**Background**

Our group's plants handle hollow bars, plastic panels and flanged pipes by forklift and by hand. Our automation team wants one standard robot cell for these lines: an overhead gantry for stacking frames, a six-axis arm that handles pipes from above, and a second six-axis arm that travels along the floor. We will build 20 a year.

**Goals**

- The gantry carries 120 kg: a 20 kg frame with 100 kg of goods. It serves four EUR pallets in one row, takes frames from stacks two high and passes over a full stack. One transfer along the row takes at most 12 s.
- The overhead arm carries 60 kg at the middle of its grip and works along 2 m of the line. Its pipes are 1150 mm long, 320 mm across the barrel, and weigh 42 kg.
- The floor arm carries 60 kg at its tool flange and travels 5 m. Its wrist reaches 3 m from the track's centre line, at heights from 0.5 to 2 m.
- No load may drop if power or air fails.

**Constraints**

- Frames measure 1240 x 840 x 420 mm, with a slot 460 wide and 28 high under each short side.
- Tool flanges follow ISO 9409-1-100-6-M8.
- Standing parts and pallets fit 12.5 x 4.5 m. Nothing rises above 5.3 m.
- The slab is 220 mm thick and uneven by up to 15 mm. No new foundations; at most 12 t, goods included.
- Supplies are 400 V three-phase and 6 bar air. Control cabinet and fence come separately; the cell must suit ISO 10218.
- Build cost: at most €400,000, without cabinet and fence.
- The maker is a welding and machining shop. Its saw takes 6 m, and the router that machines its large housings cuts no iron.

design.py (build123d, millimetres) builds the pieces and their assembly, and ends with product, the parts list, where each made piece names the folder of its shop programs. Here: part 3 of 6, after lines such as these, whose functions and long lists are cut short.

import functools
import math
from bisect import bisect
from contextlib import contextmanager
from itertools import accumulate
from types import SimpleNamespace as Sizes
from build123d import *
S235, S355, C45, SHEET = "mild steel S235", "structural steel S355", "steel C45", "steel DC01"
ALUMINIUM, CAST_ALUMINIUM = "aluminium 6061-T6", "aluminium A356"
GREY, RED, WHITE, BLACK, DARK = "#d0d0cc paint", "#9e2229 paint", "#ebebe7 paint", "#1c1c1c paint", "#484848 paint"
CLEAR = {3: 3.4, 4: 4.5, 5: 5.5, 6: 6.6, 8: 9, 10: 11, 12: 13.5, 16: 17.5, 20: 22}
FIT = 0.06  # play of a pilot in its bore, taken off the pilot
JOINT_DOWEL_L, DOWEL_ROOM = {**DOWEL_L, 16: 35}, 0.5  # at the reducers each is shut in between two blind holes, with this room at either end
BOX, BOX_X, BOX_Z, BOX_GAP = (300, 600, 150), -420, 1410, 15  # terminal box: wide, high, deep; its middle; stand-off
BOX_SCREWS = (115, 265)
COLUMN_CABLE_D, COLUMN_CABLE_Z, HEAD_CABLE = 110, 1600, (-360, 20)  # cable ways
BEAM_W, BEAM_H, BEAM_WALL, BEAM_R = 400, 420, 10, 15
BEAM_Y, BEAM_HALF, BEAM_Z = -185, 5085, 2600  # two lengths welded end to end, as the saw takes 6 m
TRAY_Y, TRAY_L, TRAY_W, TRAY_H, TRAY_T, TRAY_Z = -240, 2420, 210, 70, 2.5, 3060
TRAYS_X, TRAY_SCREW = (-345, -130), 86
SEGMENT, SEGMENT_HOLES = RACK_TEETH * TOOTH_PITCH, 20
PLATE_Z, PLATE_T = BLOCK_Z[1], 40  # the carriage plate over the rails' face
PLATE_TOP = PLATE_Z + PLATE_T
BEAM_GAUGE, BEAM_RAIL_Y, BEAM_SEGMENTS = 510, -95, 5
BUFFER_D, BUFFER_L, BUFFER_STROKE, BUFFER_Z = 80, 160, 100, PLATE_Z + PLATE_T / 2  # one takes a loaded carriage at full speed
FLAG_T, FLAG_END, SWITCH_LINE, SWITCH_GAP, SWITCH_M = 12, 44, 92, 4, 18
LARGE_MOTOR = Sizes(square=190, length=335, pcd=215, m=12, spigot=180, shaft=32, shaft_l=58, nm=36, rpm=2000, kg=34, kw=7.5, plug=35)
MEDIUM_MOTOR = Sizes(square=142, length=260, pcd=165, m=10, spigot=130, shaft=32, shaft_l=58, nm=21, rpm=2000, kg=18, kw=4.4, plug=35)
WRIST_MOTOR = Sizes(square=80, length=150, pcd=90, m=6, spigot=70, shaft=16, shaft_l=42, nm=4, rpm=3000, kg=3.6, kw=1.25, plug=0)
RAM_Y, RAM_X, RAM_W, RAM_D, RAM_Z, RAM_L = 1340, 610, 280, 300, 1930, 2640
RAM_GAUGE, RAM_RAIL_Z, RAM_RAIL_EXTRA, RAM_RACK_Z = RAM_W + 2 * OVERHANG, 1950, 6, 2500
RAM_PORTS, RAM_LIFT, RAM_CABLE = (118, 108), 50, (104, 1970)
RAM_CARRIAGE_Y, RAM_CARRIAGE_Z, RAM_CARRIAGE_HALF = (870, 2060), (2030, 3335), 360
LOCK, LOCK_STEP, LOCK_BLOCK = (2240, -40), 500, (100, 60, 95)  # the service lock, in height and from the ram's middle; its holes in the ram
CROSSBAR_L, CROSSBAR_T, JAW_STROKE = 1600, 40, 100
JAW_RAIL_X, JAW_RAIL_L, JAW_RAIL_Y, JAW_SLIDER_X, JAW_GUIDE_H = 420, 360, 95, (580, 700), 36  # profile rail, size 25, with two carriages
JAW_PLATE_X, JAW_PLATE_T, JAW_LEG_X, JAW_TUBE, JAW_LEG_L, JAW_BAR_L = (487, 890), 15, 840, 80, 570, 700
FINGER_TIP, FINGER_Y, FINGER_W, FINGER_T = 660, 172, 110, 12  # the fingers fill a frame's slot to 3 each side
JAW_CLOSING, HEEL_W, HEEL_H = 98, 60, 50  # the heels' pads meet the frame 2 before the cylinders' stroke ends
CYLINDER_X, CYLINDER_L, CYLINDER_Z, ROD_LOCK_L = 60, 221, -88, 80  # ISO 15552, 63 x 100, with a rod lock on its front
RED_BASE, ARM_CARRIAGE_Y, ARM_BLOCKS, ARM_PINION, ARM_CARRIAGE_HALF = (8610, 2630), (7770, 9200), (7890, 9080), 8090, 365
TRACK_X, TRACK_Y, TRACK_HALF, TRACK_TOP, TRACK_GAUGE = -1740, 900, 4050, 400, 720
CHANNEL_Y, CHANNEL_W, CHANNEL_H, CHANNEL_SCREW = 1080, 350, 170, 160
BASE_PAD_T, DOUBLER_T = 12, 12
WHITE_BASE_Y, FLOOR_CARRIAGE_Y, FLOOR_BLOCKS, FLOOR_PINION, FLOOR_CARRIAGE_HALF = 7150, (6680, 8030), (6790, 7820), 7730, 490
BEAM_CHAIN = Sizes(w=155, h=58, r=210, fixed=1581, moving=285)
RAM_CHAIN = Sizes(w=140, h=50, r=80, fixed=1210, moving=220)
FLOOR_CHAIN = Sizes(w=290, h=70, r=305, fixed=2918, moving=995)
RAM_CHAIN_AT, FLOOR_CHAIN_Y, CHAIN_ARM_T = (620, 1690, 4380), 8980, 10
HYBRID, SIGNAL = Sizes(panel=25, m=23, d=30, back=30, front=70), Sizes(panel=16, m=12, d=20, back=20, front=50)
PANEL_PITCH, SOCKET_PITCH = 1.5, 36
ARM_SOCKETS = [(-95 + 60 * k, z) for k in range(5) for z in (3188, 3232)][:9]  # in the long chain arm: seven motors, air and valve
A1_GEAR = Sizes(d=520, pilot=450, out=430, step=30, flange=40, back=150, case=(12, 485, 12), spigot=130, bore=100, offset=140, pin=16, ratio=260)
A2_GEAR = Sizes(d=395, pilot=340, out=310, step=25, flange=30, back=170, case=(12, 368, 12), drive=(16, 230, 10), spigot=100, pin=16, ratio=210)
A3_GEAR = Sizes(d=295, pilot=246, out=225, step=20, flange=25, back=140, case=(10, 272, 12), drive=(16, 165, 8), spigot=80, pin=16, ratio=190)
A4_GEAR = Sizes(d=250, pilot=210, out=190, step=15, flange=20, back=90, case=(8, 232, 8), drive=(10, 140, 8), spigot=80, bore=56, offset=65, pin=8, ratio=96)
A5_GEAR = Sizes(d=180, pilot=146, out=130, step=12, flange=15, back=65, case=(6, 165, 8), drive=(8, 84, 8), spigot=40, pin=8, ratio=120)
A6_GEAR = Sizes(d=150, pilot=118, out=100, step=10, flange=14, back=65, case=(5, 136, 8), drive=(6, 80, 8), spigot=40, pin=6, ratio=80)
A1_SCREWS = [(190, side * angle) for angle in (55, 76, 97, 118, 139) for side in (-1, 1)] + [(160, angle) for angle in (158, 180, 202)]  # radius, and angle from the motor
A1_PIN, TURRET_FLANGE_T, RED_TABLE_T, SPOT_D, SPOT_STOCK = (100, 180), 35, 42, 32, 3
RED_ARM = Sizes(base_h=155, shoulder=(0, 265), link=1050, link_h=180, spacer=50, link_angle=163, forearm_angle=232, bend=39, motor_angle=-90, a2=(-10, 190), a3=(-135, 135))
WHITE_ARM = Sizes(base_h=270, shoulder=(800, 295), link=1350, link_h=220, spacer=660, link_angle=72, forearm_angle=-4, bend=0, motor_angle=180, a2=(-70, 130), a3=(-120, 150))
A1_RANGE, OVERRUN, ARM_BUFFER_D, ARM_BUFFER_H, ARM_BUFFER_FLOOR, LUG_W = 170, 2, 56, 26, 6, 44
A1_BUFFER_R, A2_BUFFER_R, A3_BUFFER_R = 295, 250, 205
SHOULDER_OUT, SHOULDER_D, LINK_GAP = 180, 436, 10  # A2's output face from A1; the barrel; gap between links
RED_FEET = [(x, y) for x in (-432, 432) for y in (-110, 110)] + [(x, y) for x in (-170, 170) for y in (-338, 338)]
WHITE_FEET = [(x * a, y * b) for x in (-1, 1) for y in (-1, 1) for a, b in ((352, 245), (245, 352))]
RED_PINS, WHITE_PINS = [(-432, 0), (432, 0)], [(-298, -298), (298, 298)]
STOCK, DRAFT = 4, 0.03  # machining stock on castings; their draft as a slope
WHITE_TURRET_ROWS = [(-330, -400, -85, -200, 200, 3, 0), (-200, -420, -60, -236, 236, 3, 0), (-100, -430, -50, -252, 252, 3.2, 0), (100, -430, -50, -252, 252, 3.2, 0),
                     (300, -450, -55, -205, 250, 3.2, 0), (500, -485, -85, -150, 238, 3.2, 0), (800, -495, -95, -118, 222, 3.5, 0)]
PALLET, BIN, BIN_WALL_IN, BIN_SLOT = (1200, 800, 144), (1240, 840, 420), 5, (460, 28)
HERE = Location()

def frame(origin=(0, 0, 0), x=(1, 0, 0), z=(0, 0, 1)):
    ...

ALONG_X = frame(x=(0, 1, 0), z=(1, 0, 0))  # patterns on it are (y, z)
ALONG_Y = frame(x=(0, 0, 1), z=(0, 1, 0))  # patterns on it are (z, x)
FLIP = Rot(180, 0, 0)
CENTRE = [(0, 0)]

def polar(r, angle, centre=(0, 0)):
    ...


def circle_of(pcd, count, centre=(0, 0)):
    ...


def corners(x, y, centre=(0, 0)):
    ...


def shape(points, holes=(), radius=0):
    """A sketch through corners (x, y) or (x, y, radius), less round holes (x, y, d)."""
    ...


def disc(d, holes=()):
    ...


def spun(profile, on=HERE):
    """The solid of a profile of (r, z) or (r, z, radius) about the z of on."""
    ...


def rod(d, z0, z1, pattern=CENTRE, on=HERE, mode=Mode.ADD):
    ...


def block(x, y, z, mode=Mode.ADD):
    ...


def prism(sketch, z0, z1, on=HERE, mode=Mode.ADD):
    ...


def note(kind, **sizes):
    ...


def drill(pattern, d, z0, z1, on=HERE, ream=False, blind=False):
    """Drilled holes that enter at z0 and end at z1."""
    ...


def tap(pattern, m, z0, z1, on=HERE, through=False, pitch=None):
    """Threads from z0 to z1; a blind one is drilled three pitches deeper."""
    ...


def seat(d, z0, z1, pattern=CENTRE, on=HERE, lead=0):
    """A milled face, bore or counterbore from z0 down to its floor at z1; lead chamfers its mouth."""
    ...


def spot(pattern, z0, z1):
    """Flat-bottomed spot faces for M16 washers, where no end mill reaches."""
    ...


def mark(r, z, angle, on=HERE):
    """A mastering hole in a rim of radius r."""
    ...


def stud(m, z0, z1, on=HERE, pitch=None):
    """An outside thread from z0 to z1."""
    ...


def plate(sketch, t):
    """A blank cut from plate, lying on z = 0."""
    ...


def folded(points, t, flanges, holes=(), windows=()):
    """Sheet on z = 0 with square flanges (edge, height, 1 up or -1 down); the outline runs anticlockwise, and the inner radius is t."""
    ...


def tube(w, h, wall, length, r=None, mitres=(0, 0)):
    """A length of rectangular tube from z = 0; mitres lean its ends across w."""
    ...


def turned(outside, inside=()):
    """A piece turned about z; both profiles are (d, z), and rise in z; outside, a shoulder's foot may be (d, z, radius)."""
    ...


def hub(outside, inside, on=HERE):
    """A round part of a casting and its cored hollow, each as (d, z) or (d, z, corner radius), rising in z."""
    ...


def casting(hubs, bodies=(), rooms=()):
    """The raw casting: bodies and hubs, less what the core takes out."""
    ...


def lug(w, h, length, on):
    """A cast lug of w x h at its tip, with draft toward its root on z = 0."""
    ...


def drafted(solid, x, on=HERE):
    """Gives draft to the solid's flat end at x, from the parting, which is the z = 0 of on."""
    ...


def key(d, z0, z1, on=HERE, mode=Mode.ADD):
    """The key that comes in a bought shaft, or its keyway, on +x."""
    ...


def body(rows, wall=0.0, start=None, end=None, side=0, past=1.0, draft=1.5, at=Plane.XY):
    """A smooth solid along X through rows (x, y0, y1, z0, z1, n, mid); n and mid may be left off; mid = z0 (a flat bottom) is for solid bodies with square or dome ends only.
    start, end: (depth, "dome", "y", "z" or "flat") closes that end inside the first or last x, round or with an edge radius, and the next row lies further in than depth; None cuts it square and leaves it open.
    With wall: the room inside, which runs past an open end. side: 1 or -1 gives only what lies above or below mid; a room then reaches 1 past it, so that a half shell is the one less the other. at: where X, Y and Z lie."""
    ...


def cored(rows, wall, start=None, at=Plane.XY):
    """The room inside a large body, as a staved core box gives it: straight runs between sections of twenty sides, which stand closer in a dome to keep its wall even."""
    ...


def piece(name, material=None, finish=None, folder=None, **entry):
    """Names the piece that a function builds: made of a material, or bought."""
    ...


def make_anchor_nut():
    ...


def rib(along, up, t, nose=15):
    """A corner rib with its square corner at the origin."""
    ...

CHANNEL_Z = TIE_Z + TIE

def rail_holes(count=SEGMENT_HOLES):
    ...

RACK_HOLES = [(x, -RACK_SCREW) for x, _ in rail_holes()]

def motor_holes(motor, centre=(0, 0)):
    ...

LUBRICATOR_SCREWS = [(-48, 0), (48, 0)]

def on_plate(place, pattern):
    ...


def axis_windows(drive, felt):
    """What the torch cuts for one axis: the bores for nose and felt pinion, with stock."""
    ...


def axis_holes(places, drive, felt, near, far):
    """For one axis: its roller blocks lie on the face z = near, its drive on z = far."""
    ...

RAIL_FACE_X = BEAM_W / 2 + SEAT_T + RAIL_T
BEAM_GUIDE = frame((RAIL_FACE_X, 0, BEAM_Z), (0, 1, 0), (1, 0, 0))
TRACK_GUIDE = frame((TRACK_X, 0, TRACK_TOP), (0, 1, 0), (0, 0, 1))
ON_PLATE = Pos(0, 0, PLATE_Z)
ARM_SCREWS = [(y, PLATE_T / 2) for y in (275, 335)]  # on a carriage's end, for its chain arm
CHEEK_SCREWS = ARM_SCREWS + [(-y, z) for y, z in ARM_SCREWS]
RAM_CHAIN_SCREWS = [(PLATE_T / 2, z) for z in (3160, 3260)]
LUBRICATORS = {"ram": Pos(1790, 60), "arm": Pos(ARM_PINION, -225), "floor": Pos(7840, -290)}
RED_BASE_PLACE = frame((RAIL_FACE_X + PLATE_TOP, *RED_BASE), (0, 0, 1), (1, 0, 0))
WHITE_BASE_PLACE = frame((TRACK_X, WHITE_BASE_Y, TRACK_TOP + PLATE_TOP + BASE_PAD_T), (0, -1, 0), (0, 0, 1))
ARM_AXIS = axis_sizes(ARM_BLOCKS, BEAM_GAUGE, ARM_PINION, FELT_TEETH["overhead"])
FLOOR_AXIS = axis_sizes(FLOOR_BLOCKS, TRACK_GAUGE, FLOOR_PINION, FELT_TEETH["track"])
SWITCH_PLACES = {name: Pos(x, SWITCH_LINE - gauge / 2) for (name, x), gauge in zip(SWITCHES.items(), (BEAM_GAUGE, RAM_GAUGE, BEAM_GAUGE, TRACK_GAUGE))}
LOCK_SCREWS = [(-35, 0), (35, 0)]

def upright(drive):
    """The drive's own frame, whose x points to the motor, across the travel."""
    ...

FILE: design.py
@piece("Lock block", S355, "blackened steel")
def make_lock_block():
    """Guides the screw that is run into the ram before anyone works under it or on its drive"""
    long, wide, high = LOCK_BLOCK
    with BuildPart() as part:
        block((-long / 2, long / 2), (-wide / 2, wide / 2), (0, high))
        note("sawn", axis="Z", centre=(0, 0, 0), section={"type": "rect", "w": long, "h": wide}, length=high, mitres=(0, 0))
        drill(CENTRE, 21, high, 0)
        tap(LOCK_SCREWS, 12, high, high - 23)
    return part.part


make_lock_nut = piece("Lock nut", bought="ISO4032 M20")(make_anchor_nut)


@piece("Arm carriage", S355, RED)
def make_arm_carriage():
    sizes = ARM_AXIS
    (y0, y1), half, (y, z) = ARM_CARRIAGE_Y, ARM_CARRIAGE_HALF, (RED_BASE[0], RED_BASE[1] - BEAM_Z)
    bulge = [(y - 310, -half), (y - 190, z - 470), (y + 190, z - 470), (y + 310, -half), (y1, -half), (y1, half), (y + 330, half), (y + 190, z + 470), (y - 190, z + 470), (y - 330, half)]
    with BuildPart() as part:
        plate(shape([(y0, -half), *bulge, (y0, half)], axis_windows(*sizes[1:]) + [(y, z, 420)], 8), PLATE_T)
        axis_holes(sizes[0], upright(sizes[1]), sizes[2], 0, PLATE_T)
        tap(on_plate((BEAM_GUIDE * ON_PLATE).inverse() * RED_BASE_PLACE, RED_FEET), 20, PLATE_T, 0, through=True)
        drill(on_plate((BEAM_GUIDE * ON_PLATE).inverse() * RED_BASE_PLACE, RED_PINS), 16, PLATE_T, 0, ream=True)
        tap(on_plate(SWITCH_PLACES["overhead"], CENTRE), SWITCH_M, PLATE_T, 0, through=True, pitch=1)
        tap(CHEEK_SCREWS, 10, y0, y0 + 22, ALONG_X)
        tap(CHEEK_SCREWS, 10, y1, y1 - 22, ALONG_X)
        tap(on_plate(LUBRICATORS["arm"], LUBRICATOR_SCREWS), 6, PLATE_T, 0, through=True)
    return part.part


CHEEK_T = 12


@piece("Carriage cheek", S235, RED)
def make_carriage_cheek():
    """Closes the arm carriage's end, and wraps round rails and beam; drawn in the guide's y and z."""
    half, edge, tube = ARM_CARRIAGE_HALF, BEAM_GAUGE / 2 + 12, BEAM_H / 2 + 12
    with BuildPart() as part:
        plate(shape([(-half, PLATE_TOP, 10), (-half, -120, 30), (-edge - 20, -215), (-tube - 15, -215, 8), (-tube - 15, -45), (-edge, -45), (-edge, 30, 8), (-140, 30), (-140, -30, 8), (-5, -30, 8), (-5, 30), (edge, 30, 8),
                     (edge, -100), (half - 30, -100, 20), (half, -60), (half, PLATE_TOP, 10)], [(y, PLATE_Z + z, CLEAR[10]) for y, z in CHEEK_SCREWS]), CHEEK_T)
    return part.part


FLOOR_CHAIN_SCREWS = [(FLOOR_CARRIAGE_Y[1] - 25, side * CHANNEL_SCREW) for side in (-1, 1)]


@piece("Floor carriage", S355, RED)
def make_floor_carriage():
    sizes = FLOOR_AXIS
    (y0, y1), half = FLOOR_CARRIAGE_Y, FLOOR_CARRIAGE_HALF
    with BuildPart() as part:
        plate(shape([(y0, -half), (y1, -half), (y1, half), (y0, half)], axis_windows(*sizes[1:]), 25), PLATE_T)
        axis_holes(sizes[0], upright(sizes[1]), sizes[2], 0, PLATE_T)
        tap(on_plate((TRACK_GUIDE * ON_PLATE).inverse() * WHITE_BASE_PLACE, WHITE_FEET), 20, PLATE_T, 0, through=True)
        drill(on_plate((TRACK_GUIDE * ON_PLATE).inverse() * WHITE_BASE_PLACE, WHITE_PINS), 16, PLATE_T, 0, ream=True)
        tap(on_plate(SWITCH_PLACES["track"], CENTRE), SWITCH_M, PLATE_T, 0, through=True, pitch=1)
        tap(FLOOR_CHAIN_SCREWS + on_plate(LUBRICATORS["floor"], LUBRICATOR_SCREWS), 6, PLATE_T, 0, through=True)
    return part.part


@piece("Base pad", S355, "#787878 steel")
def make_base_pad():
    """Under one corner of the white arm's base; drawn from A1."""
    with BuildPart() as part:
        plate(shape([(405, 160), (405, 245), (245, 405), (160, 405), (160, 310), (310, 160)], [(x, y, CLEAR[20]) for x, y in WHITE_FEET[-2:]] + [(*WHITE_PINS[1], CLEAR[16])], 10), BASE_PAD_T)
    return part.part


# ================================================================ cable chains
CHAIN_FLOOR = TRAY_Z + TRAY_T
CHAIN_END_Z = CHAIN_FLOOR + BEAM_CHAIN.h / 2 + 2 * BEAM_CHAIN.r
CHAIN_EAR, CHAIN_WALL, CHAIN_GREY = 14, 5, "#383838 plastic"
FLOOR_CHAIN_Z = CHANNEL_Z + TRAY_T + FLOOR_CHAIN.h / 2 + FLOOR_CHAIN.r
FLOOR_CHAIN_END = TRACK_TOP + PLATE_TOP + FLOOR_CHAIN.h / 2 - FLOOR_CHAIN_Z
FLOOR_CHAIN_BOW = 112
FLOOR_CHAIN_KNEE = polar(FLOOR_CHAIN.r, FLOOR_CHAIN_BOW)[0] - (polar(FLOOR_CHAIN.r, FLOOR_CHAIN_BOW)[1] - FLOOR_CHAIN_END) / math.tan(math.radians(FLOOR_CHAIN_BOW - 90))


# A chain is drawn about its bow, in two parts: the run that lies along -x, and the loop that goes with the carriage
def chain_foot(chain, x, y, up, screws):
    """An end bracket: two ears beside the links, lying on the level y."""
    for side in (-1, 1):
        block((x - 20, x + 20), (y, y + 3 * up), (side * (chain.w / 2 - CHAIN_WALL - 1), side * (screws + 9)))
    drill([(-screws, x), (screws, x)], CLEAR[6], y + 3 * up, y, ALONG_Y)


def chain_run(chain, level, up, screws):
    x, half = (-chain.fixed - 20, -1), chain.w / 2 - CHAIN_WALL - 0.5
    with BuildPart() as part:
        block(x, (-chain.r - chain.h / 2, chain.h / 2 - chain.r), (-half, half))
        block(x, (CHAIN_WALL - chain.r - chain.h / 2, chain.h / 2 - chain.r - CHAIN_WALL), (CHAIN_WALL - half, half - CHAIN_WALL), Mode.SUBTRACT)
        chain_foot(chain, -chain.fixed, level, up, screws)
    return part.part


def chain_loop(chain, bow, *corners_on):
    """The bow up to an angle, and the run on from there through its corners, with a seam at each link."""
    with BuildLine(mode=Mode.PRIVATE) as middle:
        CenterArc((0, 0), chain.r, -90, bow + 90)
        run = [polar(chain.r, bow), *corners_on]
        FilletPolyline(*run, radius=chain.r) if len(run) > 2 else Line(*run)
    path, half, lying = middle.wire(), chain.w / 2, chain.h / 2 - chain.r
    for wall, mode in ((0, Mode.ADD), (CHAIN_WALL, Mode.SUBTRACT)):
        with BuildSketch(mode=Mode.PRIVATE) as band:
            trace(path, line_width=chain.h - 2 * wall)
        prism(band.face(), wall - half, half - wall, mode=mode)
    links = round(path.length / (1.4 * chain.h))
    seam = shape(corners(chain.h, half + 1)) - shape(corners(chain.h / 2 - 1.5, half - 1.5))
    for k in range(1, links):
        along = path.tangent_at(k / links)
        prism(seam, -1, 1, frame(path.position_at(k / links), along.cross(Vector(0, 0, 1)), along), Mode.SUBTRACT)
    block((-1, chain.r + chain.h), (lying - chain.h - 1, lying + 0.5), (CHAIN_WALL - half, half - CHAIN_WALL), Mode.SUBTRACT)
    block((-1, chain.r), (lying - chain.h - 1, lying - chain.h + 3.5), (-half, half), Mode.SUBTRACT)


BEAM_CARRIER = "cable chain 135 x 48, bend radius 210, 2.5 m, with end brackets and strain-relief combs"
RAM_CARRIER = "cable chain 120 x 40, bend radius 80, 1.7 m, with end brackets and strain-relief combs"
FLOOR_CARRIER = "cable chain 270 x 60, bend radius 305, 5 m, with end brackets and strain-relief combs"


@piece("Beam chain run", "PA6", CHAIN_GREY, bought=BEAM_CARRIER, grams=3800)
def make_beam_chain_run():
    return chain_run(BEAM_CHAIN, -BEAM_CHAIN.r - BEAM_CHAIN.h / 2, 1, TRAY_SCREW)


@piece("Beam chain loop", "PA6", CHAIN_GREY, bought=BEAM_CARRIER, grams=2200)
def make_beam_chain_loop():
    c = BEAM_CHAIN
    with BuildPart() as part:
        chain_loop(c, 90, (-c.moving, c.r))
        for side in (-1, 1):
            block((-c.moving, 3 - c.moving), (c.r - c.h / 2, c.r + c.h / 2), (side * (c.w / 2 - 1), side * (c.w / 2 + 25)))
        drill([(c.r, side * (c.w / 2 + CHAIN_EAR)) for side in (-1, 1)], CLEAR[6], 3 - c.moving, -c.moving, ALONG_X)
    return part.part


@piece("Ram chain run", "PA6", CHAIN_GREY, bought=RAM_CARRIER, grams=2500)
def make_ram_chain_run():
    return chain_run(RAM_CHAIN, RAM_CHAIN.h / 2 - RAM_CHAIN.r, -1, RAM_CHAIN.w / 2 + CHAIN_EAR)


@piece("Ram chain loop", "PA6", CHAIN_GREY, bought=RAM_CARRIER, grams=900)
def make_ram_chain_loop():
    c = RAM_CHAIN
    with BuildPart() as part:
        chain_loop(c, 90, (-c.moving, c.r))
        chain_foot(c, 20 - c.moving, c.r + c.h / 2, -1, c.w / 2 + CHAIN_EAR)
    return part.part


@piece("Floor chain run", "PA6", CHAIN_GREY, bought=FLOOR_CARRIER, grams=12000)
def make_floor_chain_run():
    return chain_run(FLOOR_CHAIN, -FLOOR_CHAIN.r - FLOOR_CHAIN.h / 2, 1, CHANNEL_SCREW)


@piece("Floor chain loop", "PA6", CHAIN_GREY, bought=FLOOR_CARRIER, grams=8000)
def make_floor_chain_loop():
    c = FLOOR_CHAIN
    with BuildPart() as part:
        chain_loop(c, FLOOR_CHAIN_BOW, (FLOOR_CHAIN_KNEE, FLOOR_CHAIN_END), (-c.moving, FLOOR_CHAIN_END))
        chain_foot(c, FLOOR_CHAIN_SCREWS[0][0] - FLOOR_CHAIN_Y, FLOOR_CHAIN_END - c.h / 2, 1, CHANNEL_SCREW)
    return part.part

def chain_arm(x, sockets=()):
    """Reaches from a carriage back over the tray, and holds the chain's moving end; drawn in the cell's x and z."""
    near, far, low, high, half = RAIL_FACE_X + PLATE_Z - 25, RAIL_FACE_X + PLATE_TOP, 3165, 3255, BEAM_CHAIN.w / 2
    holes = [(RAIL_FACE_X + PLATE_Z + z, BEAM_Z + y, CLEAR[10]) for y, z in ARM_SCREWS] + [(at, (low + high) / 2, 36) for at in range(round(x + half + 80), round(near - 40), 70) if not sockets]
    outline = shape([(near - 20, BEAM_Z + 250), (far, BEAM_Z + 250), (far, high - 60, 30), (far - 60, high, 30), (x + half + 30, high, 15), (x + half + 30, CHAIN_END_Z + 40, 10), (x - half - 30, CHAIN_END_Z + 40, 10),
                     (x - half - 30, low, 10), (near - 90, low, 30), (near - 20, low - 70, 30)], holes)
    with BuildPart() as part:
        plate(outline - shape(corners(half - 4, (CHAIN_END_Z + 25 - high) / 2, (x, (CHAIN_END_Z + 25 + high) / 2)), radius=6), CHAIN_ARM_T)
        tap([(x + side * (half + CHAIN_EAR), CHAIN_END_Z) for side in (-1, 1)], 6, CHAIN_ARM_T, 0, through=True)
        for k, at in enumerate(sockets):
            tap([at], (HYBRID if k < 7 else SIGNAL).panel, CHAIN_ARM_T, 0, through=True, pitch=PANEL_PITCH)
    return part.part


@piece("Short chain arm", S235, DARK)
def make_short_chain_arm():
    return chain_arm(TRAYS_X[1])


@piece("Long chain arm", S235, DARK)
def make_long_chain_arm():
    """It is the red arm's connector plate too."""
    return chain_arm(TRAYS_X[0], ARM_SOCKETS)


RAM_CHAIN_EARS = [RAM_CHAIN_AT[0] + side * (RAM_CHAIN.w / 2 + CHAIN_EAR) for side in (-1, 1)]
RAM_CHAIN_FOOT_Z, RAM_CHAIN_END_Z = RAM_CHAIN_AT[2] - RAM_CHAIN.fixed, RAM_CHAIN_AT[2] - RAM_CHAIN.moving + 20
RAM_BRACKET_SCREWS = [(RAM_Y + RAM_PORTS[1] + 8, z) for z in (4050, 4200)]
RAM_BRACKET_T = 6


@piece("Chain rest", S235, DARK)
def make_chain_rest():
    """Holds the ram chain's fixed end on the carriage; drawn in the cell's x and z."""
    x = RAIL_FACE_X + PLATE_Z
    with BuildPart() as part:
        plate(shape([(x, 3130), (RAM_CHAIN_EARS[1] + 18, 3130), (RAM_CHAIN_EARS[1] + 18, RAM_CHAIN_FOOT_Z + 22), (RAM_CHAIN_EARS[0] - 50, RAM_CHAIN_FOOT_Z + 22), (x + 60, 3290), (x, 3290)],
                    [(x + a, z, CLEAR[10]) for a, z in RAM_CHAIN_SCREWS], 10), CHAIN_ARM_T)
        tap([(a, RAM_CHAIN_FOOT_Z) for a in RAM_CHAIN_EARS], 6, CHAIN_ARM_T, 0, through=True)
    return part.part


@piece("Chain bracket", S235, DARK)
def make_chain_bracket():
    """On the ram's front; its flange holds the chain's moving end; drawn in the cell's y and z."""
    t, y0, front = RAM_BRACKET_T, RAM_BRACKET_SCREWS[0][0] - 25, RAM_X + RAM_D / 2
    y1 = RAM_CHAIN_AT[1] + RAM_CHAIN.r + RAM_CHAIN.h / 2 - t
    windows = [shape([(y0 + a, 4090), (y0 + b, 4090), (y0 + b, high), (y0 + a, low)], radius=10) for a, b, low, high in ((65, 150, 4225, 4260), (180, 290, 4272, 4295))]
    with BuildPart() as part:
        folded([(y0, 4026, 10), (y1, 4026), (y1, 4330), (y1 - 110, 4330, 20), (y0, 4230, 20)], t, [(1, front + t - RAM_CHAIN_EARS[0] + 20, -1)],
               [(*p, CLEAR[8]) for p in RAM_BRACKET_SCREWS], windows)
        tap([(RAM_CHAIN_END_Z, x - front) for x in RAM_CHAIN_EARS], 6, y1 + t, y1 + 2 * t, ALONG_X, through=True)
    return part.part


# ================================================================ ram and gripper
RAM_WALL, RAM_BACK = 10, 20
RAM_STOCK, CROSSBAR_STOCK, JAW_PLATE_STOCK = 5, 2.5, 3  # milled off the faces that carry and align the guides
RAM_FOOT = Pos(RAM_X, RAM_Y, RAM_Z)
RAM_CAP_T, STRIKER_T, CROSSBAR_CABLE, CROSSBAR_PLUGS = 35, 15, (0, 85), [(-380, 0), (380, 0)]
RAM_DROP = RAM_Z + RAM_L - STRIKER_T - RAM_CARRIAGE_Z[1] - BUFFER_L  # the fingers are then 117 above the floor, more than the buffer's stroke


def ram_section(stock=0):
    """stock: what the extrusion has more on its back, where rails and rack lie."""
    x, y, wall = RAM_D / 2, RAM_W / 2, RAM_WALL
    groove = lambda at: [(at + a, deep) for a, deep in ((-6, 0), (-6, 5), (-10, 5), (-10, 12), (10, 12), (10, 5), (6, 5), (6, 0))]
    side = [(a, deep - y) for at in (-x + 50, x - 50) for a, deep in groove(at)]
    front = [(x - deep, a) for at in (-y + 50, y - 50) for a, deep in groove(at)]
    outline = [(-x - stock, -y), *side, (x - 8, -y), (x, 8 - y), *front, (x, y - 8), (x - 8, y), *[(a, -b) for a, b in side[::-1]], (-x - stock, y)]
    half = [(RAM_BACK - x, 75 - y), (75 - x, wall - y), (x - 75, wall - y), (x - wall, 75 - y)]
    return outline, half + [(a, -b) for a, b in half[::-1]]


@piece("Ram", "aluminium 6063-T6", "aluminium")
def make_ram():
    outline, void = ram_section()
    back, rails = -RAM_D / 2, SEGMENT_HOLES + RAM_RAIL_EXTRA
    with BuildPart() as part:
        prism(shape(outline) - shape(void), 0, RAM_L)
        note("sawn", axis="Z", centre=(0, 0, 0), section={"type": "polygon", "outline": outline, "holes": [void]}, length=RAM_L, mitres=(0, 0))
        tap([(side * (RAM_GAUGE / 2 + y), RAM_RAIL_Z - RAM_Z + x) for x, y in rail_holes(rails) for side in (-1, 1)], 12, back, back + 26, ALONG_X)
        drill([(LOCK[1], LOCK[0] - RAM_Z + k * LOCK_STEP) for k in range(3)], CLEAR[20], back, back + RAM_BACK, ALONG_X)
        tap([(RAM_GAUGE / 2 + y, RAM_RACK_Z - RAM_Z + x) for x, y in RACK_HOLES], 10, back, back + RAM_BACK, ALONG_X, through=True)
        tap([(y - RAM_Y, z - RAM_Z) for y, z in RAM_BRACKET_SCREWS], 8, -back, -back - 20, ALONG_X)
        tap(corners(*RAM_PORTS), 16, 0, 36)
        tap(corners(*RAM_PORTS), 16, RAM_L, RAM_L - 36)
        drill([RAM_CABLE[::-1]], 36, RAM_W / 2, 70, ALONG_Y)  # cable way
    return part.part


@piece("Ram cap", S355, GREY)
def make_ram_cap():
    """Its tongue lands on the carriage's buffer, so that the ram can't fall out."""
    x, y, tongue = RAM_D / 2, RAM_W / 2, RAIL_FACE_X + PLATE_Z - RAM_X
    with BuildPart() as part:
        plate(shape([(-x, -y), (x, -y), (x, y), (-x, y), (-x, 90), (tongue - 25, 55), (tongue - 25, -55), (-x, -90)], radius=8), RAM_CAP_T)
        drill(corners(*RAM_PORTS), CLEAR[16], RAM_CAP_T, 0)
    return part.part


@piece("Striker", S355, GREY)
def make_striker():
    """Under the cap's tongue, over the buffer."""
    with BuildPart() as part:
        plate(shape(corners(32, 40), radius=8), STRIKER_T)
    return part.part


# The gripper is drawn from the ram's foot; the near jaw is at +x, and the far one is turned half round.
JAW_RAIL_HOLES = [(JAW_RAIL_X + 30 + 60 * k, 0) for k in range(6)]
CYLINDER_FEET = corners(CYLINDER_L / 2 - 15, 50, (CYLINDER_X + CYLINDER_L / 2, 0))
VALVE_SCREWS = [(-45, 0), (45, 0)]
SLIDER_SCREWS = corners(25, 17.5)
JAW_PLATE_SCREWS = [(at + x, side * JAW_RAIL_Y + y) for at in JAW_SLIDER_X for x, y in SLIDER_SCREWS for side in (-1, 1)]
JAW_TOP = -CROSSBAR_T - JAW_GUIDE_H
JAW_BAR_Z = JAW_TOP - JAW_PLATE_T - JAW_LEG_L
JAW_LUG_T = 20
JAW_GUIDE = "profile rail 25, 360 long, with two long carriages, 32 kN each"
AIR_CYLINDER = "ISO air cylinder 63 x 100 with feet, magnetic piston, 1870 N at 6 bar, and a rod lock that a spring shuts and air opens, 2000 N"


@piece("Crossbar", ALUMINIUM, RED)
def make_crossbar():
    both = lambda pattern: [(side * x, side * y) for x, y in pattern for side in (-1, 1)]
    with BuildPart() as part:
        plate(shape(corners(CROSSBAR_L / 2, RAM_W / 2), [(*CROSSBAR_CABLE, 56)] + [(*p, 60) for p in CROSSBAR_PLUGS], 20), CROSSBAR_T)
        drill(corners(*RAM_PORTS), CLEAR[16], 0, CROSSBAR_T)
        tap(both([(x, side * JAW_RAIL_Y) for x, _ in JAW_RAIL_HOLES for side in (-1, 1)]) + VALVE_SCREWS, 6, 0, 16)
        tap(both(CYLINDER_FEET), 8, 0, 20)
    return part.part


@piece("Jaw rail", "steel", "steel", bought=JAW_GUIDE, grams=1150)
def make_jaw_rail():
    """Hangs from z = 0."""
    with BuildPart() as part:
        waist = [(11.5, 0), (11.5, -7), (8.5, -10), (8.5, -13), (11.5, -16), (11.5, -22)]
        prism(shape(waist + [(-y, z) for y, z in waist[::-1]]), JAW_RAIL_X, JAW_RAIL_X + JAW_RAIL_L, ALONG_X)
        drill(JAW_RAIL_HOLES, 7, -22, 0)
        seat(11, -22, -13, JAW_RAIL_HOLES)
    return part.part


@piece("Jaw slider", "steel", "steel", bought=JAW_GUIDE, grams=690)
def make_jaw_slider():
    with BuildPart() as part:
        waist = [(11.55, -5.5), (11.55, -7.02), (8.55, -10.02), (8.55, -12.98), (11.55, -15.98), (11.55, -22.05)]
        prism(shape([(24, -JAW_GUIDE_H), (24, -5.5), *waist, *[(-y, z) for y, z in waist[::-1]], (-24, -5.5), (-24, -JAW_GUIDE_H)]), -52, 52, ALONG_X)
        tap(SLIDER_SCREWS, 6, -JAW_GUIDE_H, 9 - JAW_GUIDE_H)
    return part.part


PISTON_X = (CYLINDER_X + 45, CYLINDER_X + CYLINDER_L - 45)


@piece("Air cylinder", "aluminium", "aluminium", bought=AIR_CYLINDER, grams=3700)
def make_air_cylinder():
    axis, end = Pos(0, 0, CYLINDER_Z) * ALONG_X, CYLINDER_X + CYLINDER_L
    with BuildPart() as part:
        prism(shape(corners(37.5, 37.5), radius=8), CYLINDER_X, end, axis)
        prism(shape(corners(37.5, 37.5), radius=20), end, end + ROD_LOCK_L, axis)  # the rod lock
        for x in (CYLINDER_X, end - 30):
            block((x, x + 30), (-60, 60), (-CROSSBAR_T - 12, -CROSSBAR_T))
        rod(63, *PISTON_X, on=axis, mode=Mode.SUBTRACT)
        rod(20.1, PISTON_X[1], end + ROD_LOCK_L, on=axis, mode=Mode.SUBTRACT)
        drill(CYLINDER_FEET, CLEAR[8], -CROSSBAR_T - 12, -CROSSBAR_T)
    return part.part


@piece("Piston rod", "steel", "steel", bought=AIR_CYLINDER, grams=950)
def make_piston_rod():
    axis, shoulder = Pos(0, 0, CYLINDER_Z) * ALONG_X, JAW_PLATE_X[0] - JAW_LUG_T
    with BuildPart() as part:
        rod(62.9, PISTON_X[0] + JAW_STROKE, PISTON_X[1], on=axis)
        rod(20, PISTON_X[1], shoulder, on=axis)
        stud(16, shoulder, shoulder + 32, axis, 1.5)
    return part.part


@piece("Valve block", "aluminium", "#505050 plastic", bought="5/2 solenoid valve 24 V 2 W, G1/4, with pressure switch and two outlets for its supply air", grams=600)
def make_valve_block():
    """At rest it closes the jaws, so a load stays clamped when the power fails; its supply air holds their rod locks open."""
    with BuildPart() as part:
        block((-55, 55), (-22, 22), (-6, 0))
        block((-34, 34), (-22, 22), (-70, -6))
        drill(VALVE_SCREWS, CLEAR[6], -6, 0)
    return part.part


@piece("Jaw plate", S235, RED)
def make_jaw_plate():
    (x0, x1), half = JAW_PLATE_X, JAW_RAIL_Y + 40
    with BuildPart() as part:
        plate(shape([(x0, -half, 10), (x1, -half, 10), (x1, half, 10), (x0, half, 10), (x0, 22), (x0 + 40, 22, 10), (x0 + 40, -22, 10), (x0, -22)], [(JAW_LEG_X, 0, 20)]), JAW_PLATE_T)
        drill(JAW_PLATE_SCREWS, CLEAR[6], 0, JAW_PLATE_T)
    return part.part


@piece("Jaw lug", S235, RED)
def make_jaw_lug():
    with BuildPart() as part:
        plate(shape([(-48, -100), (48, -100), (48, 26), (-48, 26)], radius=8), JAW_LUG_T)
        drill(CENTRE, 16.5, JAW_LUG_T, 0)
    return part.part


@piece("Jaw cheek", S235, RED)
def make_jaw_cheek():
    reach = JAW_LEG_X + JAW_TUBE / 2 - JAW_PLATE_X[0]
    with BuildPart() as part:
        plate(shape([(0, 0), (reach, 0), (reach, 120, 10), (reach - 120, 120, 30), (0, 85)]), 6)
    return part.part


@piece("Jaw leg", S235, RED)
def make_jaw_leg():
    with BuildPart() as part:
        tube(JAW_TUBE, JAW_TUBE, 4, JAW_LEG_L)
    return part.part


@piece("Jaw bar", S235, RED)
def make_jaw_bar():
    with BuildPart() as part:
        tube(JAW_TUBE, JAW_TUBE, 4, JAW_BAR_L)
        drill([(JAW_BAR_L / 2, 0)], 8, JAW_TUBE / 2, JAW_TUBE / 2 - 4, ALONG_Y)  # vent
    return part.part


@piece("Jaw cap", S235, RED)
def make_jaw_cap():
    with BuildPart() as part:
        plate(shape(corners(JAW_TUBE / 2 - 2, JAW_TUBE / 2 - 2), radius=6), 4)
    return part.part


@piece("Jaw gusset", S235, RED)
def make_jaw_gusset():
    return rib(130, 160, 6, 10)


@piece("Jaw finger", S355, RED)
def make_jaw_finger():
    """Enters the slot under a stacking frame."""
    half, heel = FINGER_W / 2, JAW_LEG_X + JAW_TUBE / 2 - 5
    with BuildPart() as part:
        plate(shape([(FINGER_TIP, 15 - half, 10), (FINGER_TIP + 40, -half), (heel, -half), (heel, half), (FINGER_TIP + 40, half), (FINGER_TIP, half - 15, 10)]), FINGER_T)
    return part.part


GRIP_PAD, GRIP_PAD_SCREWS = (140, 30, 12), [(-10, 0), (10, 0)]
HEEL_X = BIN[0] / 2 - BIN_WALL_IN + JAW_CLOSING + GRIP_PAD[2]
HEEL_PAD = frame((HEEL_X, 0, HEEL_H / 2), (0, 1, 0), (-1, 0, 0))


@piece("Jaw heel", S235, RED)
def make_jaw_heel():
    """Stands on a finger; its pad presses on the frame's wall at the level of its floor"""
    back, half = JAW_LEG_X - JAW_TUBE / 2, HEEL_W / 2
    with BuildPart() as part:
        plate(shape([(HEEL_X, -half), (back, -half), (back, half), (HEEL_X, half)]), HEEL_H)
        tap(GRIP_PAD_SCREWS, 6, 0, -14, HEEL_PAD)
    return part.part


# ================================================================ terminal box
BOARD, BOARD_T, BOARD_SCREWS, BOARD_AT = (100, 70), 1.6, corners(45, 30), Pos(100, 142) * Rot(0, 0, 90)
BOARD_INPUT, BOARD_SIGNALS, BOARD_OUTPUTS = (-43, 0), (25, -28), [(15 * k, 28) for k in range(-2, 3)]  # its screw terminals
BOX_EARTH, DOOR_EARTH, EARTH_BOSS_H = (-100, -170), (-100, -230), 15
TERMINALS_AT, TERMINAL_HOLES = Pos(114, -50, BOX_GAP + 10) * Rot(0, 0, 90), [(-125, 0), (125, 0)]
SHELF_AT, SHELF_HALF, SHELF_T, SHELF_HOLES = Pos(-32, 0, BOX_GAP + 10), 110, 4, [(-90, -42), (90, -42)]
# The shelf's places, each with the side that its line leaves on: nine motors upward to the beam, seven downward to the track, and two hoses upward.
BEAM_MOTORS, SHELF_MOTORS = 9, 16
SHELF_WAYS = [((k // 3 - 2.5) * SOCKET_PITCH, 32 + k % 3 * SOCKET_PITCH, -1 if BEAM_MOTORS <= k < SHELF_MOTORS else 1) for k in range(SHELF_MOTORS + 2)]
ENCLOSURE = "sheet steel enclosure 300 x 600 x 150, IP66, with door, mounting plate and wall spacers"


@piece("Terminal box", "steel", GREY, bought=ENCLOSURE, grams=9000)
def make_terminal_box():
    """Drawn from the column's face, z = 0; its y is up."""
    w, h, deep = BOX
    with BuildPart() as part:
        prism(shape(corners(w / 2, h / 2), radius=4), BOX_GAP, BOX_GAP + deep - 18)
        prism(shape(corners(w / 2 - 1.5, h / 2 - 1.5), radius=2.5), BOX_GAP + 4, BOX_GAP + deep, mode=Mode.SUBTRACT)
        rod(24, 0, BOX_GAP, corners(*BOX_SCREWS))
        drill(corners(*BOX_SCREWS), CLEAR[8], BOX_GAP + 4, 0)
        ways = [(0, side * (COLUMN_CABLE_Z - BOX_Z)) for side in (-1, 1)]
        rod(COLUMN_CABLE_D + 10, 0, BOX_GAP, ways)
        drill(ways, COLUMN_CABLE_D, BOX_GAP + 4, 0)
        posts = on_plate(BOARD_AT, BOARD_SCREWS)
        rod(6, BOX_GAP + 4, BOX_GAP + 16, posts)
        tap(posts, 3, BOX_GAP + 16, BOX_GAP + 8)
        rod(14, BOX_GAP + 4, BOX_GAP + 10, TERMINAL_SCREWS)
        tap(TERMINAL_SCREWS, 5, BOX_GAP + 10, BOX_GAP, through=True)
        rod(14, BOX_GAP + 4, BOX_GAP + 4 + EARTH_BOSS_H, [BOX_EARTH])
        tap([BOX_EARTH], 6, BOX_GAP + 4 + EARTH_BOSS_H, BOX_GAP + 7)
        for _, y in DOOR_SCREWS:
            block((w / 2 - 45, w / 2 - 1), (y - 10, y + 10), (BOX_GAP + deep - 28, BOX_GAP + deep - 18))
        tap(DOOR_SCREWS, 6, BOX_GAP + deep - 18, BOX_GAP + deep - 28, through=True)
    return part.part


DOOR_SCREWS, TERMINAL_SCREWS = [(BOX[0] / 2 - 14, side * (BOX[1] / 2 - 90)) for side in (-1, 1)], on_plate(TERMINALS_AT, TERMINAL_HOLES) + on_plate(SHELF_AT, SHELF_HOLES)


@piece("Box door", "steel", GREY, bought="enclosure door 300 x 600 with gasket", grams=2600)
def make_box_door():
    w, h, _ = BOX
    with BuildPart() as part:
        prism(shape(corners(w / 2, h / 2), radius=4), 0, 18)
        prism(shape(corners(w / 2 - 3, h / 2 - 3), radius=2), 0, 16.5, mode=Mode.SUBTRACT)
        rod(18, 0, 16.5, DOOR_SCREWS)
        drill(DOOR_SCREWS, CLEAR[6], 18, 0)
        seat(12, 18, 12, DOOR_SCREWS)
        rod(14, 16.5 - EARTH_BOSS_H, 16.5, [DOOR_EARTH])
        tap([DOOR_EARTH], 6, 16.5 - EARTH_BOSS_H, 13.5)
    return part.part


@piece("Terminal rail", "PA6", "#808080 plastic", bought="terminal strip on DIN rail, front entry, 34 two-deck terminals of 5.2 mm, 24 A, and 5 earth terminals", grams=900)
def make_terminal_rail():
    """For 24 V, signals and earth only."""
    with BuildPart() as part:
        block((-135, 135), (-17, 17), (0, 3))
        block((-112, 112), (-28, 28), (3, 55))
        drill(TERMINAL_HOLES, CLEAR[5], 3, 0)
    return part.part


@piece("Socket shelf", S235, "zinc steel")
def make_socket_shelf():
    """The cabinet's motor leads and hoses plug in here, so no screen is opened and no 400 V lies bare"""
    t, half = SHELF_T, SHELF_HALF
    with BuildPart() as part:
        folded([(-half, -54, 5), (half, -54, 5), (half, -2 * t), (-half, -2 * t)], t, [(2, 126, 1)], [(*p, CLEAR[5]) for p in SHELF_HOLES])
        for k, (x, z, _) in enumerate(SHELF_WAYS):
            tap([(z, x)], (HYBRID if k < SHELF_MOTORS else SIGNAL).panel, 0, -t, ALONG_Y, through=True, pitch=PANEL_PITCH)
    return part.part


@piece("Distribution board", "FR4", "green")
def make_distribution_board():
    """Fuses the lubricators' 24 V and the controller's two valve outputs"""
    with BuildPart() as part:
        prism(shape(corners(BOARD[0] / 2, BOARD[1] / 2), [(*p, 3.2) for p in BOARD_SCREWS]), 0, BOARD_T)
    return part.part


# ================================================================ reducers of the arms
# Each is drawn from its output face, z = 0; the driven link lies at +z, and the motor at -z, but A1's at +z.
# They come greased and sealed; their gears, bearings and seals are left out
def case_holes(gear):
    return circle_of(gear.case[1], gear.case[2])


def output_holes(gear, motor_angle=0):
    if gear is A1_GEAR:
        return [polar(r, motor_angle + angle) for r, angle in A1_SCREWS]
    return circle_of(gear.drive[1], gear.drive[2])


def output_pin(gear, motor_angle=0):
    """The diamond dowel that clocks the driven link: tight in the link, a slip fit in the reducer."""
    return [polar(A1_PIN[0], motor_angle + A1_PIN[1]) if gear is A1_GEAR else polar(gear.drive[1] / 2, 270 * (gear is A6_GEAR))]


def output_pin_seat(gear, on=HERE, motor_angle=0):
    """The blind hole in the driven link that it is pressed into."""
    drill(output_pin(gear, motor_angle), gear.pin, 0, JOINT_DOWEL_L[gear.pin] - gear.pin + DOWEL_ROOM, on, ream=True, blind=True)


def seat_z(gear):
    """Where the housing's face lies."""
    return -gear.step - gear.flange


def output_profile(gear, gap):
    """The output carrier, with the ridge of its main bearing."""
    back, ridge = 16 - gear.back - gap, -gear.step - gear.flange / 2
    return [(gear.out + 2 * gap, back), (gear.out + 2 * gap, ridge - 4), (gear.out + 6 + 2 * gap, ridge), (gear.out + 2 * gap, ridge + 4), (gear.out + 2 * gap, 0)]


def reducer_case(gear, motor=None, shaft=0):
    face, pilot, offset = seat_z(gear), gear.pilot - FIT, getattr(gear, "offset", 0)
    slim = max(gear.pilot - 14, gear.out + 6)
    with BuildPart() as part:
        turned([(slim, -gear.back), (slim, face - 22), (pilot, face - 18), (pilot, face), (gear.d - 0.5, face), (gear.d - 0.5, -gear.step)])
        profile = output_profile(gear, 0.05)
        add(spun([(0, profile[0][1]), *[(d / 2, z) for d, z in profile], (0, 0)]), mode=Mode.SUBTRACT)
        drill(case_holes(gear), CLEAR[gear.case[0]], -gear.step, face)
        if offset:
            rod(gear.bore, -gear.back, 0, mode=Mode.SUBTRACT)
        if shaft:
            rod(shaft + 0.1, -gear.back, 0, [(offset, 0)], mode=Mode.SUBTRACT)
        if motor:
            rod(motor.spigot, -gear.back, 4 - gear.back, mode=Mode.SUBTRACT)
            tap(motor_holes(motor), motor.m, -gear.back, 15.9 - gear.back, through=True)
    return part.part


def reducer_output(gear, room=None):
    """room: the input gear's diameter and how deep it reaches from the back."""
    m = 16 if gear is A1_GEAR else gear.drive[0]
    with BuildPart() as part:
        turned(output_profile(gear, 0) + [(gear.spigot - FIT, 0), (gear.spigot - FIT, 5), (gear.spigot - FIT - 2, 6)])
        tap(output_holes(gear), m, 0, -2 * m - 2)
        drill(output_pin(gear), gear.pin, 0, -gear.pin - DOWEL_ROOM, ream=True, blind=True)
        if hasattr(gear, "bore"):
            rod(gear.bore, -gear.back, 6, mode=Mode.SUBTRACT)
        if room:
            rod(room[0] + 0.1, -gear.back, room[1] - gear.back + 0.1, mode=Mode.SUBTRACT)
        if gear is A1_GEAR:
            rod(MEDIUM_MOTOR.spigot, -4, 0, [(gear.offset, 0)], mode=Mode.SUBTRACT)
            rod(INPUT_D + 0.1, -90.1, 0, [(gear.offset, 0)], mode=Mode.SUBTRACT)
            tap(motor_holes(MEDIUM_MOTOR, (gear.offset, 0)), MEDIUM_MOTOR.m, 0, -22)
    return part.part


def input_gear(d, length, motor):
    """Slides onto the motor's keyed shaft, and is shut in by the reducer; drawn from the motor's face, without teeth"""
    with BuildPart() as part:
        rod(d, 14, length)
        rod(motor.shaft + 0.02, 14, motor.shaft_l, mode=Mode.SUBTRACT)
        key(motor.shaft, 14, motor.shaft_l, mode=Mode.SUBTRACT)
    return part.part


def input_shaft(d, inside, outside):
    """Stands out of the reducer's back, z = 0, toward -z."""
    with BuildPart() as part:
        turned([(d - 2, -outside), (d, 1 - outside), (d, inside)])
        key(d, 3 - outside, -6)
    return part.part


INPUT_D, WRIST_INPUT_D, A4_STUB, A5_STUB = 50, 28, 40, 26


def reducer(axis, bought, grams, case, output, drive):
    return Sizes(**{part: piece(f"{axis} reducer {part}", "steel", "#707070 steel", bought=bought, grams=mass)(build)
                    for part, mass, build in zip(("case", "output", "input"), grams, (case, output, drive))})


A1_REDUCER = reducer("A1", "hollow cycloidal reducer 500C with main bearings and seals, 260 to 1, 4900 N m", (38000, 111000, 900),
                     lambda: reducer_case(A1_GEAR), lambda: reducer_output(A1_GEAR), lambda: input_gear(INPUT_D, 90, MEDIUM_MOTOR))
A2_REDUCER = reducer("A2", "cycloidal reducer 700N with main bearings, seals and motor flange, 210 to 1, 7000 N m", (26000, 73000, 1300),
                     lambda: reducer_case(A2_GEAR, LARGE_MOTOR, INPUT_D), lambda: reducer_output(A2_GEAR, (INPUT_D, 120)), lambda: input_gear(INPUT_D, 120, LARGE_MOTOR))
A3_REDUCER = reducer("A3", "cycloidal reducer 380N with main bearings, seals and motor flange, 190 to 1, 3700 N m", (12000, 31000, 1000),
                     lambda: reducer_case(A3_GEAR, MEDIUM_MOTOR, INPUT_D), lambda: reducer_output(A3_GEAR, (INPUT_D, 100)), lambda: input_gear(INPUT_D, 100, MEDIUM_MOTOR))
A4_REDUCER = reducer("A4", "hollow cycloidal reducer 100C with main bearings and seals, 96 to 1, 980 N m", (7000, 12000, 200),
                     lambda: reducer_case(A4_GEAR, shaft=24), lambda: reducer_output(A4_GEAR), lambda: input_shaft(24, 15.8, A4_STUB))
A5_REDUCER = reducer("A5", "strain wave reducer unit 45 with crossed roller bearing and input shaft, 120 to 1, 400 N m", (3000, 4000, 100),
                     lambda: reducer_case(A5_GEAR, shaft=16), lambda: reducer_output(A5_GEAR, (16, 40)), lambda: input_shaft(16, 40, A5_STUB))
A6_REDUCER = reducer("A6", "strain wave reducer unit 40 with crossed roller bearing and motor flange, 80 to 1, 270 N m", (2200, 2700, 120),
                     lambda: reducer_case(A6_GEAR, WRIST_MOTOR, WRIST_INPUT_D), lambda: reducer_output(A6_GEAR, (WRIST_INPUT_D, 50)), lambda: input_gear(WRIST_INPUT_D, 50, WRIST_MOTOR))


def reducer_seat(gear, on, mouth=None, pilot_depth=24):
    """Face, pilot bore and threads for a reducer whose output face is the z = 0 of on; sunk from the level mouth, if given."""
    face, m = seat_z(gear), gear.case[0]
    if mouth is not None:
        seat(gear.d + 2, mouth, face, on=on)
    seat(gear.pilot, face, face - pilot_depth, on=on, lead=1)
    tap(case_holes(gear), m, face, face - 2 * m - 4, on)


def output_flange(gear, t, on=HERE, motor_angle=0):
    """Pilot bore and holes of a flange that lies on a reducer's output."""
    seat(gear.spigot, 0, t + 1, on=on, lead=1)
    drill(output_holes(gear, motor_angle), CLEAR[16 if gear is A1_GEAR else gear.drive[0]], 0, t + STOCK, on)
    output_pin_seat(gear, on, motor_angle)


def octagon(x, y, corner, z):
    return (Pos(0, 0, z) * shape([(x, corner - y), (x, y - corner), (x - corner, y), (corner - x, y), (-x, y - corner), (-x, corner - y), (corner - x, -y), (x - corner, -y)], radius=corner / 4)).outer_wire()


BASE_FLANGE_T, BASE_WALL, BASE_WINDOW, BASE_WINDOWS = 35, 18, 80, (45, 135, 225, 315)
RED_BASE_SHAPE = Sizes(flange=(462, 364, 190), foot=(402, 312, 175), top=(350, 285, 165))
WHITE_BASE_SHAPE = Sizes(flange=(385, 385, 120), foot=(335, 335, 170), top=(282, 282, 160))
BASE_COVER_SCREWS, BASE_PARTING = corners(78, 42), 8
BASE_SOCKETS, SOCKET_SIDE, SOCKET_WINDOW, SOCKET_COVER_T = circle_of(2 * SOCKET_PITCH, 6), 135, 105, 4  # the white arm's connector plate
INLET_SIDE, INLET_D, INLET_WALL = 45, 70, 16.5  # the red arm's harness comes in through the base's wall, clear of the rack


def base_side(sizes, high, angle):
    """The middle of a base's flattened corner; z points out of it."""
    foot, top = ((x + y - corner) / math.sqrt(2) for x, y, corner in (sizes.foot, sizes.top))
    lean = math.degrees(math.atan2(foot - top, high - BASE_FLANGE_T))
    aside = sum(y - x for x, y, _ in (sizes.foot, sizes.top)) / math.sqrt(8) * math.sin(math.radians(2 * angle))
    return Rot(0, 0, angle) * Pos((foot + top) / 2, aside, (high + BASE_FLANGE_T) / 2) * Rot(0, -lean, 0) * ALONG_X


def arm_base(sizes, arm, feet, pins, windows=()):
    gear, high, raw, t = A1_GEAR, arm.base_h, arm.base_h + STOCK, BASE_FLANGE_T
    less = lambda row, by: (row[0] - by, row[1] - by, row[2] - 0.6 * by)
    between = lambda z: tuple(a + (b - a) * (z - t) / (high - t) for a, b in zip(sizes.foot, sizes.top))
    with BuildPart() as part:
        flange = Solid.make_loft([octagon(*less(sizes.flange, DRAFT * abs(z - BASE_PARTING)), z) for z in (-STOCK, BASE_PARTING, t)], ruled=True)
        shell = Solid.make_loft([octagon(*between(z), z) for z in (10, raw)], ruled=True)
        room = Solid.make_loft([octagon(*less(between(z), BASE_WALL), z) for z in (12, high - 16)], ruled=True).cut(spun([(0, high - 32), (256, high - 32), (262, high - 15), (0, high - 15)])).solid()
        casting([hub([(540, -STOCK), (540, raw)], [(gear.pilot - 8, -STOCK), (gear.pilot - 8, raw)])], [flange, shell], [room])
        seat(1100, -STOCK, 0)
        seat(900, raw, high)
        reducer_seat(gear, Pos(0, 0, high - seat_z(gear)), pilot_depth=33)
        drill(feet, CLEAR[20], t, 0)
        drill(pins, 16, 0, t, ream=True)
        mark(sizes.top[arm is RED_ARM] + 2, high - 10, arm.motor_angle)
        if arm is RED_ARM:
            drill(CENTRE, INLET_D, 0, -BASE_WALL - 1, base_side(sizes, high, INLET_SIDE))
        for angle in windows:
            side = base_side(sizes, high, angle)
            drill(CENTRE, SOCKET_WINDOW if angle == SOCKET_SIDE else BASE_WINDOW, 0, -BASE_WALL - 1, side)
            tap(BASE_COVER_SCREWS[::2], 6, 0, -BASE_WALL, side, through=True)
    return part.part


@piece("Red base", CAST_ALUMINIUM, RED)
def make_red_base():
    return arm_base(RED_BASE_SHAPE, RED_ARM, RED_FEET, RED_PINS)


@piece("White base", CAST_ALUMINIUM, WHITE)
def make_white_base():
    return arm_base(WHITE_BASE_SHAPE, WHITE_ARM, WHITE_FEET, WHITE_PINS, BASE_WINDOWS)


@piece("Base cover", SHEET, BLACK)
def make_base_cover():
    with BuildPart() as part:
        plate(shape(corners(92, 56), [(*p, CLEAR[6]) for p in BASE_COVER_SCREWS[::2]], 14), 2)
    return part.part


@piece("Socket cover", S235, BLACK)
def make_socket_cover():
    with BuildPart() as part:
        plate(shape(corners(92, 60), [(*p, CLEAR[6]) for p in BASE_COVER_SCREWS[::2]], 14), SOCKET_COVER_T)
        tap(BASE_SOCKETS, HYBRID.panel, SOCKET_COVER_T, 0, through=True, pitch=PANEL_PITCH)
    return part.part


TURRET_STOP_T, TURRET_STOP_SCREWS = 15, case_holes(A1_GEAR)[:2] + case_holes(A1_GEAR)[-2:]


@piece("Turret stop", S355, "blackened steel")
def make_turret_stop():
    """Lies on A1's reducer under four of its screws; the turret's buffer meets its tongue from either side."""
    inner, outer, half = A1_GEAR.out / 2 + 5, A1_GEAR.d / 2 + 2, polar(A1_BUFFER_R, A1_RANGE + OVERRUN)[1] - ARM_BUFFER_D / 2
    side = [(outer - 20, 45), (outer - 4, 45), (outer + 2, half, 22), (A1_BUFFER_R + 20, half, 5)]
    arc = disc(2 * outer, [(0, 0, 2 * inner)] + [(*p, CLEAR[12]) for p in TURRET_STOP_SCREWS]) & shape([(0, 0), polar(2 * outer, -50), polar(2 * outer, 50)])
    with BuildPart() as part:
        plate((arc + shape(side + [(x, -y, *r) for x, y, *r in side[::-1]])).face(), TURRET_STOP_T)
    return part.part


@piece("Arm buffer", "steel", "black rubber", bought=f"stop buffer {ARM_BUFFER_D} x {ARM_BUFFER_H}, polyurethane on a steel bush, counterbored", grams=160)
def make_arm_buffer():
    with BuildPart() as part:
        turned([(ARM_BUFFER_D, 0), (ARM_BUFFER_D, ARM_BUFFER_H)], [(20.5, 0), (20.5, ARM_BUFFER_FLOOR), (31, ARM_BUFFER_FLOOR), (31, ARM_BUFFER_H)])
    return part.part


def turret_buffer(arm):
    return [polar(A1_BUFFER_R, arm.motor_angle + 180)]


def shoulder_frame(arm):
    """A2's output face on the turret; its z points to the link."""
    return frame((arm.shoulder[0], SHOULDER_OUT * (1 if arm is RED_ARM else -1), arm.shoulder[1]), (1, 0, 0), (0, -1, 0))


def turret_seats(arm, t):
    """Both reducers' seats, and the way for A1's motor through a table of thickness t."""
    a2 = shoulder_frame(arm)
    seat(2 * A1_BUFFER_R + 140, -STOCK, 0)
    output_flange(A1_GEAR, t, motor_angle=arm.motor_angle)
    seat(196, 0, t + 1, [polar(A1_GEAR.offset, arm.motor_angle)])
    tap(turret_buffer(arm), 20, 0, 38)
    mark(258, 15, arm.motor_angle)
    reducer_seat(A2_GEAR, a2, -LINK_GAP)
    mark(SHOULDER_D / 2 - 1, -25, 0, a2)
    spot(output_holes(A1_GEAR, arm.motor_angle), t + 1, TURRET_FLANGE_T)


BARREL_BACK, BARREL_SCREWS = -212, circle_of(350, 12)

@piece("Red turret", CAST_ALUMINIUM, RED)
def make_red_turret():
    """A thick table on A1, and a pedestal that carries A2's barrel and its two stop lugs; the barrel's core reaches down into the pedestal."""
    a2, t, raw = shoulder_frame(RED_ARM), RED_TABLE_T, -LINK_GAP
    rows = [(-STOCK, 160, 330, -165, 165, 3, 0), (52, 188, 338, -180, 180, 4, 0), (150, 196, 350, -186, 186, 4, 0), (240, 200, 352, -186, 186, 4, 0)]
    standing, (x, y) = Plane((0, 0, 0), x_dir=(0, 0, 1), z_dir=(-1, 0, 0)), polar(A2_BUFFER_R, RED_ARM.a2[0] - OVERRUN)
    with BuildPart() as part:
        table = hub([(516, -STOCK), (516, t, 6)], [(A1_GEAR.spigot - 8, -STOCK), (A1_GEAR.spigot - 8, t)])
        barrel = hub([(SHOULDER_D, BARREL_BACK, 20), (SHOULDER_D, raw)], [(300, BARREL_BACK), (300, -196), (404, -192, 14), (404, -96, 10), (332, -92), (332, -50), (A2_GEAR.d - 8, -50), (A2_GEAR.d - 8, raw)], a2)
        lugs = [lug(50, LUG_W, x - 125, a2 * frame((way * 150, y - (ARM_BUFFER_D + LUG_W) / 2, raw - 29), (0, 0, 1), (way, 0, 0))) for way in (-1, 1)]
        pocket = lambda y0, y1, outline: Solid.extrude(ALONG_Y * Pos(0, 0, y0) * shape(outline, radius=10), (0, y1 - y0, 0))
        pockets = [pocket(222, 272, [(22, -144), (22, 144), (98, 148), (54, 50), (54, -50), (98, -148)])]
        for way in (-1, 1):
            pockets += [pocket(y0, 304, [(20, way * 26), (20, way * 146), (outer, way * 146), (inner, way * 26)]) for y0, inner, outer in ((262, 46, 92), (280, 90, 166))]
        casting([table, barrel], [drafted(body(rows, at=standing), -STOCK, standing.location), *lugs], pockets)
        turret_seats(RED_ARM, t)
        tap(BARREL_SCREWS, 6, BARREL_BACK, BARREL_BACK + 11, a2)
    return part.part


@piece("Barrel ring", ALUMINIUM, RED)
def make_barrel_ring():
    """Narrows the gap round A2's motor."""
    with BuildPart() as part:
        plate(disc(384, [(0, 0, 270)] + [(*p, CLEAR[6]) for p in BARREL_SCREWS]), 3)
    return part.part


TURRET_TOP, TURRET_COVER_SCREWS = 440, circle_of(448, 6)
WHITE_LUG_R, WHITE_LUG_PAST = A2_BUFFER_R - 18, OVERRUN + math.degrees(math.asin((ARM_BUFFER_D + LUG_W) / 2 / A2_BUFFER_R))
WHITE_LUG_ANGLES = [end + way * WHITE_LUG_PAST for end, way in zip(WHITE_ARM.a2, (-1, 1))]  # A2's stop lugs


@piece("White turret", CAST_ALUMINIUM, WHITE)
def make_white_turret():
    """Reaches out from A1 to A2's barrel; A1's motor stands inside."""
    a2, t, raw = shoulder_frame(WHITE_ARM), TURRET_FLANGE_T + SPOT_STOCK, -LINK_GAP
    lying, ends = Plane((0, 0, 0), x_dir=(1, 0, 0), z_dir=(0, 1, 0)), dict(start=(90, "dome"))
    r, mid, far = SHOULDER_D, -SHOULDER_OUT, -SHOULDER_OUT - 240
    with BuildPart() as part:
        neck = hub([(516, -STOCK), (516, 110, 30), (470, 200), (476, TURRET_TOP + STOCK)], [(A1_GEAR.spigot - 8, -STOCK), (A1_GEAR.spigot - 8, t), (478, t, 6), (478, 100), (436, 190), (436, 390), (420, 405), (420, TURRET_TOP + STOCK)])
        barrel = hub([(r - 60, far), (r - 4, far + 60, 90), (r + 6, mid), (r - 4, raw)], [(320, far), (398, far + 80, 60), (398, -115, 10), (332, -94), (332, -50), (A2_GEAR.d - 8, -50), (A2_GEAR.d - 8, raw)], a2)
        lugs = [lug(76, LUG_W, raw - mid - 1, a2 * Rot(0, 0, angle) * Pos(WHITE_LUG_R, 0, mid)) for angle in WHITE_LUG_ANGLES]
        lugs += [lug(90, 60, 35, frame((A1_BUFFER_R - 10, 0, 27.5), z=(0, way, 0))) for way in (-1, 1)]  # the ear for A1's buffer
        casting([neck, barrel], [body(WHITE_TURRET_ROWS, at=lying, **ends), *lugs], [cored(WHITE_TURRET_ROWS[:-1] + [(720, -486, -100, -80, 220, 3.5, 0)], 20, at=lying, **ends)])
        turret_seats(WHITE_ARM, t)
        seat(490, TURRET_TOP + STOCK, TURRET_TOP)
        tap(TURRET_COVER_SCREWS, 6, TURRET_TOP, TURRET_TOP - 14)
    return part.part


@piece("Turret cover", ALUMINIUM, WHITE)
def make_turret_cover():
    with BuildPart() as part:
        plate(disc(472, [(0, 0, 230)] + [(*p, CLEAR[6]) for p in TURRET_COVER_SCREWS]), 4)
    return part.part


LINK_FLANGE_T, LINK_WALL, LINK_COVER_SCREWS, LINK_CABLE, LINK_CABLE_D = 30, 14, circle_of(326, 6), 430, 70


def elbow_frame(arm):
    """A3's output face on the link; its z points to the elbow housing."""
    return Pos(arm.link, 0, -LINK_GAP) * FLIP


def link_buffers(arm):
    """A2's, and A3's opposite the middle of the forearm's range."""
    return [(A2_BUFFER_R, 0), polar(A3_BUFFER_R, 180 - sum(arm.a3) / 2, (arm.link, 0))]
